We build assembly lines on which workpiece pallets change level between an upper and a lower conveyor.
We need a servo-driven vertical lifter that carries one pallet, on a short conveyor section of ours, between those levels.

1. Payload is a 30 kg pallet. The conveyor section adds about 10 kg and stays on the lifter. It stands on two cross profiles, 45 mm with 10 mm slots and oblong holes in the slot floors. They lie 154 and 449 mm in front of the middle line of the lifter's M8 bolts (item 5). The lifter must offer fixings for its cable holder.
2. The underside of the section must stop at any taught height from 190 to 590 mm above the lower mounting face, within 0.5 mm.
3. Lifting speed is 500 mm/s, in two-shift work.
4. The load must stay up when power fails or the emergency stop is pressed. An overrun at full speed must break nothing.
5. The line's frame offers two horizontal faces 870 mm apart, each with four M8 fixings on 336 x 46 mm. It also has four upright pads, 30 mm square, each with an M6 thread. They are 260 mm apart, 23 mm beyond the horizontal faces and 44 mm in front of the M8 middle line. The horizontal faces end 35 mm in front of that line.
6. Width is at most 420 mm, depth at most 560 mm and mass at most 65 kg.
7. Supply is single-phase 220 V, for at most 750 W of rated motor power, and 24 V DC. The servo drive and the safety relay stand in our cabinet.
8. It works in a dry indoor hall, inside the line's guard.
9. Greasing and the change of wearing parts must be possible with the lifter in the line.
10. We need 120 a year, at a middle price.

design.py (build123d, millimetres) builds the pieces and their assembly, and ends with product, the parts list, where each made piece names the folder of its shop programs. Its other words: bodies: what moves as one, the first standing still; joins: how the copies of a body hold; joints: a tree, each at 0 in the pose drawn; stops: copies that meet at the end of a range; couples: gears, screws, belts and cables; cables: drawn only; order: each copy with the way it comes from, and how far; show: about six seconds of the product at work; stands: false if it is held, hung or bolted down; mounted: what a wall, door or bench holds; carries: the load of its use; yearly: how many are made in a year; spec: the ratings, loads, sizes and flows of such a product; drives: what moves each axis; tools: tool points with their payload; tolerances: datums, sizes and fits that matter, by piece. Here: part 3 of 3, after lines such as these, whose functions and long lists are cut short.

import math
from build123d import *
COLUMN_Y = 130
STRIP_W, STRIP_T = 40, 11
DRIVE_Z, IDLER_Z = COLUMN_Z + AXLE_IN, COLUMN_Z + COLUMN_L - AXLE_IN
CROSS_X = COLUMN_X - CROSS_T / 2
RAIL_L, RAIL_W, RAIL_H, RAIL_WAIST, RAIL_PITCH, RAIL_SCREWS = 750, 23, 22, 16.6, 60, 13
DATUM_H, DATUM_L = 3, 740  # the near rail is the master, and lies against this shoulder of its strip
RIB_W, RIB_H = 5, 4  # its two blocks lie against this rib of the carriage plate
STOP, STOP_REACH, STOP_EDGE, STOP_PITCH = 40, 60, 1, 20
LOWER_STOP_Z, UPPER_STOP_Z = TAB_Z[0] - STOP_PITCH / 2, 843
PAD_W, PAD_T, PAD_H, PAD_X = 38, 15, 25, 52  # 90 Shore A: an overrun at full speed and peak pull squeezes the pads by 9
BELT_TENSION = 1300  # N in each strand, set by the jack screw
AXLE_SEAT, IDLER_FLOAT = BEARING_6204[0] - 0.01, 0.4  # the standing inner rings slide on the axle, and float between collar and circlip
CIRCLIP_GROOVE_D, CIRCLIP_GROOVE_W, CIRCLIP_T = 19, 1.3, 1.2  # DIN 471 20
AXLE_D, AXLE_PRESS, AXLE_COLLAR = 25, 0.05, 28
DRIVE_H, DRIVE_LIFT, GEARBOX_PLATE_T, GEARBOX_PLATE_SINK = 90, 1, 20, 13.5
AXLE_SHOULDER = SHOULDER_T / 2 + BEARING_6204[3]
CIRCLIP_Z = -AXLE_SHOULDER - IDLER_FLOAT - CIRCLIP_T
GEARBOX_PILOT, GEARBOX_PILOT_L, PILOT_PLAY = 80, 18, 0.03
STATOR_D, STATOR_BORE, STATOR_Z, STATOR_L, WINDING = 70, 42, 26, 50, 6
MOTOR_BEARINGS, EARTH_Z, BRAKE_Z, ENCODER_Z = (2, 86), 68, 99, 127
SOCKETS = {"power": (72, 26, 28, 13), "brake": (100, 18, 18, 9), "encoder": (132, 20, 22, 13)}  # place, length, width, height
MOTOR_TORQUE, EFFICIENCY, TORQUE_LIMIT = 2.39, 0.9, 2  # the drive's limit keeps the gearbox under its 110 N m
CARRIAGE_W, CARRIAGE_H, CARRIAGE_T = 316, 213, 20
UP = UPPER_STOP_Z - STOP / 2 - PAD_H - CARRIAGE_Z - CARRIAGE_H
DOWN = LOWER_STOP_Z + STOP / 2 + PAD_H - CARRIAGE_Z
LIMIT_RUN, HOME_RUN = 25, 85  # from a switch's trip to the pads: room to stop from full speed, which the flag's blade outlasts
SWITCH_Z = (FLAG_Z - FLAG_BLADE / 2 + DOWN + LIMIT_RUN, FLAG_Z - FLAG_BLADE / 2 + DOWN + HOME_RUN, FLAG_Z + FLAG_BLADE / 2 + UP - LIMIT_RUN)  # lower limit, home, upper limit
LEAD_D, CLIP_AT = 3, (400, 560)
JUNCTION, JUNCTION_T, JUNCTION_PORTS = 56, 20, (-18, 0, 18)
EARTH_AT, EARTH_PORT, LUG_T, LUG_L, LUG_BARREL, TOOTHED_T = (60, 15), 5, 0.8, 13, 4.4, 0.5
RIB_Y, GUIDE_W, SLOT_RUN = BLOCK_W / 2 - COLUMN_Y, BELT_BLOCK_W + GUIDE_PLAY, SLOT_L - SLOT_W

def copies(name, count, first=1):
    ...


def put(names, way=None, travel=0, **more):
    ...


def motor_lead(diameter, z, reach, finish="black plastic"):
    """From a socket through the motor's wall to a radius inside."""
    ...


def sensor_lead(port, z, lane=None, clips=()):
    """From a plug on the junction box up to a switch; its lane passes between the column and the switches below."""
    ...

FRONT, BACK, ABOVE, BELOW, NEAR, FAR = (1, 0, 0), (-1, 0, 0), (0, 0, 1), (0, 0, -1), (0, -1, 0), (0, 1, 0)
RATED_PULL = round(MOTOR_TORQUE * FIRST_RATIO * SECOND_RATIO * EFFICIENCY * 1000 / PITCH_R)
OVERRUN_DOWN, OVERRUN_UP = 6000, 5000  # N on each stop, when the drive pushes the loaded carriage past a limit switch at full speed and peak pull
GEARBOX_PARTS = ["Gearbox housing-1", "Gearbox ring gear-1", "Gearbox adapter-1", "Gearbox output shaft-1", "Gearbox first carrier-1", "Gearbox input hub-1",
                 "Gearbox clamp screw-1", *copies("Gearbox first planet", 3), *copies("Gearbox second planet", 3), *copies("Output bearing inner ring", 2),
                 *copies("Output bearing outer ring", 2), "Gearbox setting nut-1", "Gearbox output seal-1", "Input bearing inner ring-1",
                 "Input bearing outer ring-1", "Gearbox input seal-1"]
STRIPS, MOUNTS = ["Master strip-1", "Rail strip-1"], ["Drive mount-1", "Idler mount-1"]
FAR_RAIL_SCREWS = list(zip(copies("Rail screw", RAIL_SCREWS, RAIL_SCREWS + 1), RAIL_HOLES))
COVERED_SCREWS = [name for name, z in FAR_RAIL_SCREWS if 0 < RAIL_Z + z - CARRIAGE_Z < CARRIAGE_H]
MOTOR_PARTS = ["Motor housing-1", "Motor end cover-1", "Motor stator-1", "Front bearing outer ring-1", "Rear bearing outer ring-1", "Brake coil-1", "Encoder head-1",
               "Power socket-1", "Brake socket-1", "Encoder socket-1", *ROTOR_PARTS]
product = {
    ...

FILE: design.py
    # The drive, the 24 V supply and the safety relay stand in the line's cabinet; its leads end at the motor's sockets and the junction box.
    # 220 V rail: single-phase mains -> 10 A breaker -> servo drive, 4.4 A rated and 13 A peak -> power socket -> U, V, W to the stator, and earth to the housing.
    # 24 V rail, 2 A supply: the drive's brake relay, 0.4 A -> brake socket -> brake coil; junction box -> three slot sensors, 15 mA each,
    #   for lower limit, home and upper limit, whose outputs go to the drive's inputs.
    # Earth: the frame has a screw of its own on bare metal, with a lead to the junction box; the line's 2.5 mm2 earth wire lands there too
    # 5 V rail from the drive, 0.2 A: encoder socket -> encoder head, with its serial pair.
    # The line's stop button drops the two-channel safety relay, which takes the drive's torque off and lets the brake close.
    "cables": [
        motor_lead(4, STATOR_Z + STATOR_L + 4, STATOR_D / 2 - 4),
        motor_lead(2, EARTH_Z, STATOR_D / 2 + 2, "green and yellow plastic"),
        motor_lead(2.5, BRAKE_Z + 5, STATOR_D / 2 - 4),
        motor_lead(3, SOCKETS["encoder"][0], 24),
        {"d": 2.6, "finish": "green and yellow plastic", "through": [
            ["frame", [CROSS_X - off, y, DRIVE_Z + EARTH_AT[1]], NEAR] for off, y in ((LUG_BARREL / 2 + 0.1, EARTH_AT[0] - LUG_L + 2), (EARTH_PORT, JUNCTION / 2))]},
        sensor_lead(JUNCTION_PORTS[2], SWITCH_Z[0]),
        sensor_lead(JUNCTION_PORTS[1], SWITCH_Z[1], 6.5),
        sensor_lead(JUNCTION_PORTS[0], SWITCH_Z[2], 2.5, CLIP_AT),
    ],
    "order": [
        put(["End plate-1"]),
        put(copies("Column", 2), ABOVE, 30),
        put(["End plate-2"], ABOVE, 30),
        put(MOUNTS, FRONT, 60),
        put(copies("Cross plate", 4), FRONT, 60),
        put(copies("Gusset", 4), FRONT, 60),
        put(STRIPS, FRONT, 30),  # the frame is now welded, stress-relieved, milled and tapped in one clamping, and powder-coated
        put([*copies("Housing dowel", 4), *copies("Lower stop dowel", 2), *copies("Upper stop dowel", 2)], FRONT, 50),
        put(copies("Profile rail", 2), FRONT, 30),
        put(copies("Rail screw", RAIL_SCREWS), FRONT, 40),  # with the master rail pressed to its shoulder
        put(COVERED_SCREWS, FRONT, 40),  # left slack, so that the far rail floats
        *[step for k in (1, 2, 3, 4) for step in (
            {"group": f"block {k}", "steps": [put([f"Guide block-{k}"]), put([f"Grease nipple-{k}"], BELOW, 20)]}, put([f"@block {k}"], ABOVE, 400))],
        put(copies("Switch bracket", 3), BACK, 30),
        put(copies("Bracket washer", 6), BACK, 20),
        put(copies("Bracket screw", 6), BACK, 20),
        put(copies("Slot sensor", 3), FRONT, 80),
        put(copies("Sensor screw", 6), FRONT, 80),
        put(copies("Cable clip", 2), BACK, 20),
        put(copies("Clip screw", 2), BACK, 20),
        put(["Junction box-1"], BACK, 40),
        put(copies("Junction screw", 2), BACK, 40),
        put(copies("Sensor plug", 3), NEAR, 15),
        put(["Earth lug-1"], BACK, 20),
        put(["Toothed washer-1"], BACK, 20),
        put(["Earth screw-1"], BACK, 20),
        put(["Drive housing-1", "Idler housing-1"], FRONT, 60),
        put(copies("Cover dowel", 4), FRONT, 30),
        {"group": "idler unit", "steps": [
            put(["Idler cover-1"]), put(["Idler axle-1"], BACK, 30),
            put(["Idler pulley-1", *copies("Idler bearing inner ring", 2), *copies("Idler bearing outer ring", 2)], BACK, 60), put(["Circlip-1"], BACK, 20)]},
        {"group": "drive unit", "steps": [
            put(GEARBOX_PARTS),
            put(MOTOR_PARTS, FRONT, 50),
            put(copies("Motor screw", 4), FRONT, 160),  # the hub's clamp screw is tightened after these, through the adapter's plug
            put(["Gearbox plate-1"], BACK, 70),
            put(copies("Gearbox screw", 4), BACK, 30),
            put(["Parallel key-1"], FAR, 20),
            put(["Drive pulley-1"], BACK, 50),
            put(["End washer-1"], BACK, 20),
            put(["Pulley screw with thread lock-1"], BACK, 30)]},
        {"group": "belt ends", "steps": [
            put(["Tension block-1"]), put(["Jack screw-1"], BELOW, 110), put(["Lock nut-1"], ABOVE, 30), put(["Anchor block-1"], ABOVE, 30)]},
        # On the bench the belt is laid round both pulleys and its ends are clamped; with the jack screw backed off, the loop then goes into the open housings
        {"group": "belt drive", "steps": [
            put(["@drive unit"]), put(["@idler unit"], FRONT, 70), put(["Timing belt-1"], in_place="wound"),
            put(["@belt ends"], NEAR, 20), put(copies("Belt clamp", 2), FAR, 20), put(copies("Clamp screw", 8), FAR, 25)]},
        put(["@belt drive"], FRONT, 70),
        put(copies("Housing screw", 8), FRONT, 90),
        {"group": "carriage plate", "steps": [
            put(["Carriage plate-1"]),
            put(copies("Arm dowel", 2), NEAR, 30), put(copies("Arm dowel", 2, 3), FAR, 30),
            put(["Sensor flag-1"], BACK, 20), put(copies("Flag screw with thread lock", 2), BACK, 30)]},
        put(["@carriage plate"], FRONT, 120),
        put(copies("Carriage screw", 16), FRONT, 40),  # with the rib pressed to the master rail's blocks
        put([name for name, _ in FAR_RAIL_SCREWS if name not in COVERED_SCREWS], FRONT, 40),  # the carriage is run along, and the far rail is tightened beside it
        put(copies("Anchor screw", 3), FRONT, 40),
        put(copies("Lock screw with thread lock", 2), FRONT, 40),  # tightened to 3 N m after the jack screw has tensioned the belt and its nut is locked
        put([*copies("Lower tab", 2), *copies("Upper tab", 2)], FRONT, 40),
        put(copies("Tab screw", 8), FRONT, 30),
        *[step for k, name, way in ((1, "Lower stop-1", ABOVE), (2, "Lower stop-2", ABOVE), (3, "Upper stop-1", BELOW), (4, "Upper stop-2", BELOW)) for step in (
            {"group": f"stop {k}", "steps": [put([name]), put([f"Buffer pad-{k}"], way, 20),
                                             *[put(copies(part, 2, 2 * k - 1), way, 40) for part in ("Pad sleeve", "Pad washer", "Pad screw")]]},
            put([f"@stop {k}"], FRONT, 80))],
        put([*copies("Stop screw", 6), *copies("Long stop screw", 2)], FRONT, 80),
        *[step for k, name, out, inward in ((0, "Near arm-1", NEAR, FAR), (1, "Far arm-1", FAR, NEAR)) for step in (
            put([name], out, 30),
            put(copies("Arm screw", 2, 2 * k + 1), out, 40),
            put(copies("Seat bracket", 2, 2 * k + 1), inward, 30),
            put([f"Seat washer-{4 * k + n}" for n in (1, 3)], inward, 50),
            put(copies("Seat screw", 2, 2 * k + 1), inward, 60))],
        put([f"Seat washer-{n}" for n in (2, 4, 6, 8)], BELOW, 50),
        put(copies("Conveyor screw", 4), BELOW, 70),
        put(copies("Slot nut", 4), ABOVE, 30),  # they stand where the conveyor section's profile will hold them, and are loose until then
        put(["Cross rod-1"], BELOW, 70),
        put(["Rod screw-1"], NEAR, 30),
        put(["Rod screw-2"], FAR, 30),
        put(["Service strap-1"], FAR, 30),
        put(copies("Strap screw", 2), FAR, 40),
    ],
    "show": [{"move": {"lift": level}, "seconds": seconds} for level, run in ((DOWN + LIMIT_RUN + 5, 1.8), (DOWN / 2, 1.1), (0, 1.1)) for seconds in (run, 0.6)],
    "tolerances": {
        **{name: {"general": "ISO 2768-mK", "datums": [[0, 0, STRIP_T]], "features": [{"at": [0, 0, STRIP_T], "place": 0.02, "ra": 1.6}, *more]}
           for name, more in (("Master strip", [{"at": [RAIL_W / 2, 0, STRIP_T + DATUM_H / 2], "place": 0.02, "ra": 1.6}]), ("Rail strip", []))},
        "Carriage plate": {"general": "ISO 2768-mK", "features": [{"at": [RIB_Y, CARRIAGE_H / 2, -RIB_H / 2], "place": 0.05, "ra": 1.6}]},
        "Idler axle": {"general": "ISO 2768-mK", "datums": [[AXLE_COLLAR / 2 - 1, 0, AXLE_SHOULDER], [AXLE_SEAT / 2, 0, 0]], "features": [
            {"at": [AXLE_SEAT / 2, 0, 0], "size": "h6", "ra": 0.4}, {"at": [(AXLE_SEAT + CIRCLIP_GROOVE_D) / 4, 0, CIRCLIP_Z], "place": 0.1}]},
        "Gearbox plate": {"general": "ISO 2768-mK", "features": [{"at": [GEARBOX_PILOT / 2, 0, GEARBOX_PLATE_T / 2], "size": "H7", "ra": 0.8}]},
    },
    "stands": False,
    # The belt and the rails are open: the line's guard shuts the lifter in
    "mounted": copies("End plate", 2),  # the four slotted tabs are bolted to the line's frame as well
    "spec": {
        "grams": 56000,
        "size": [506, 371, 946],
        "volts": 220, "watts": 750,
        "loads": [  # an overrun on each stop, both strands at the peak pull on the idler, and their tension on the gearbox's shaft
            {"on": "Lower stop-1", "newtons": OVERRUN_DOWN, "way": list(BELOW), "at": [PAD_X, -COLUMN_Y, LOWER_STOP_Z + STOP / 2]},
            {"on": "Upper stop-1", "newtons": OVERRUN_UP, "way": list(ABOVE), "at": [PAD_X, -COLUMN_Y, UPPER_STOP_Z - STOP / 2]},
            {"on": "Idler axle-1", "newtons": 2 * TORQUE_LIMIT * RATED_PULL, "way": list(BELOW), "at": [0, 0, IDLER_Z]},
            {"on": "Gearbox output shaft-1", "newtons": 2 * BELT_TENSION, "way": list(ABOVE), "at": [0, 0, DRIVE_Z]}],
        "work": [{"drive": "lift", "by": "motor", "out": "lift", "travel": UP - DOWN, "newtons": 650, "rated": RATED_PULL}],
    },
}
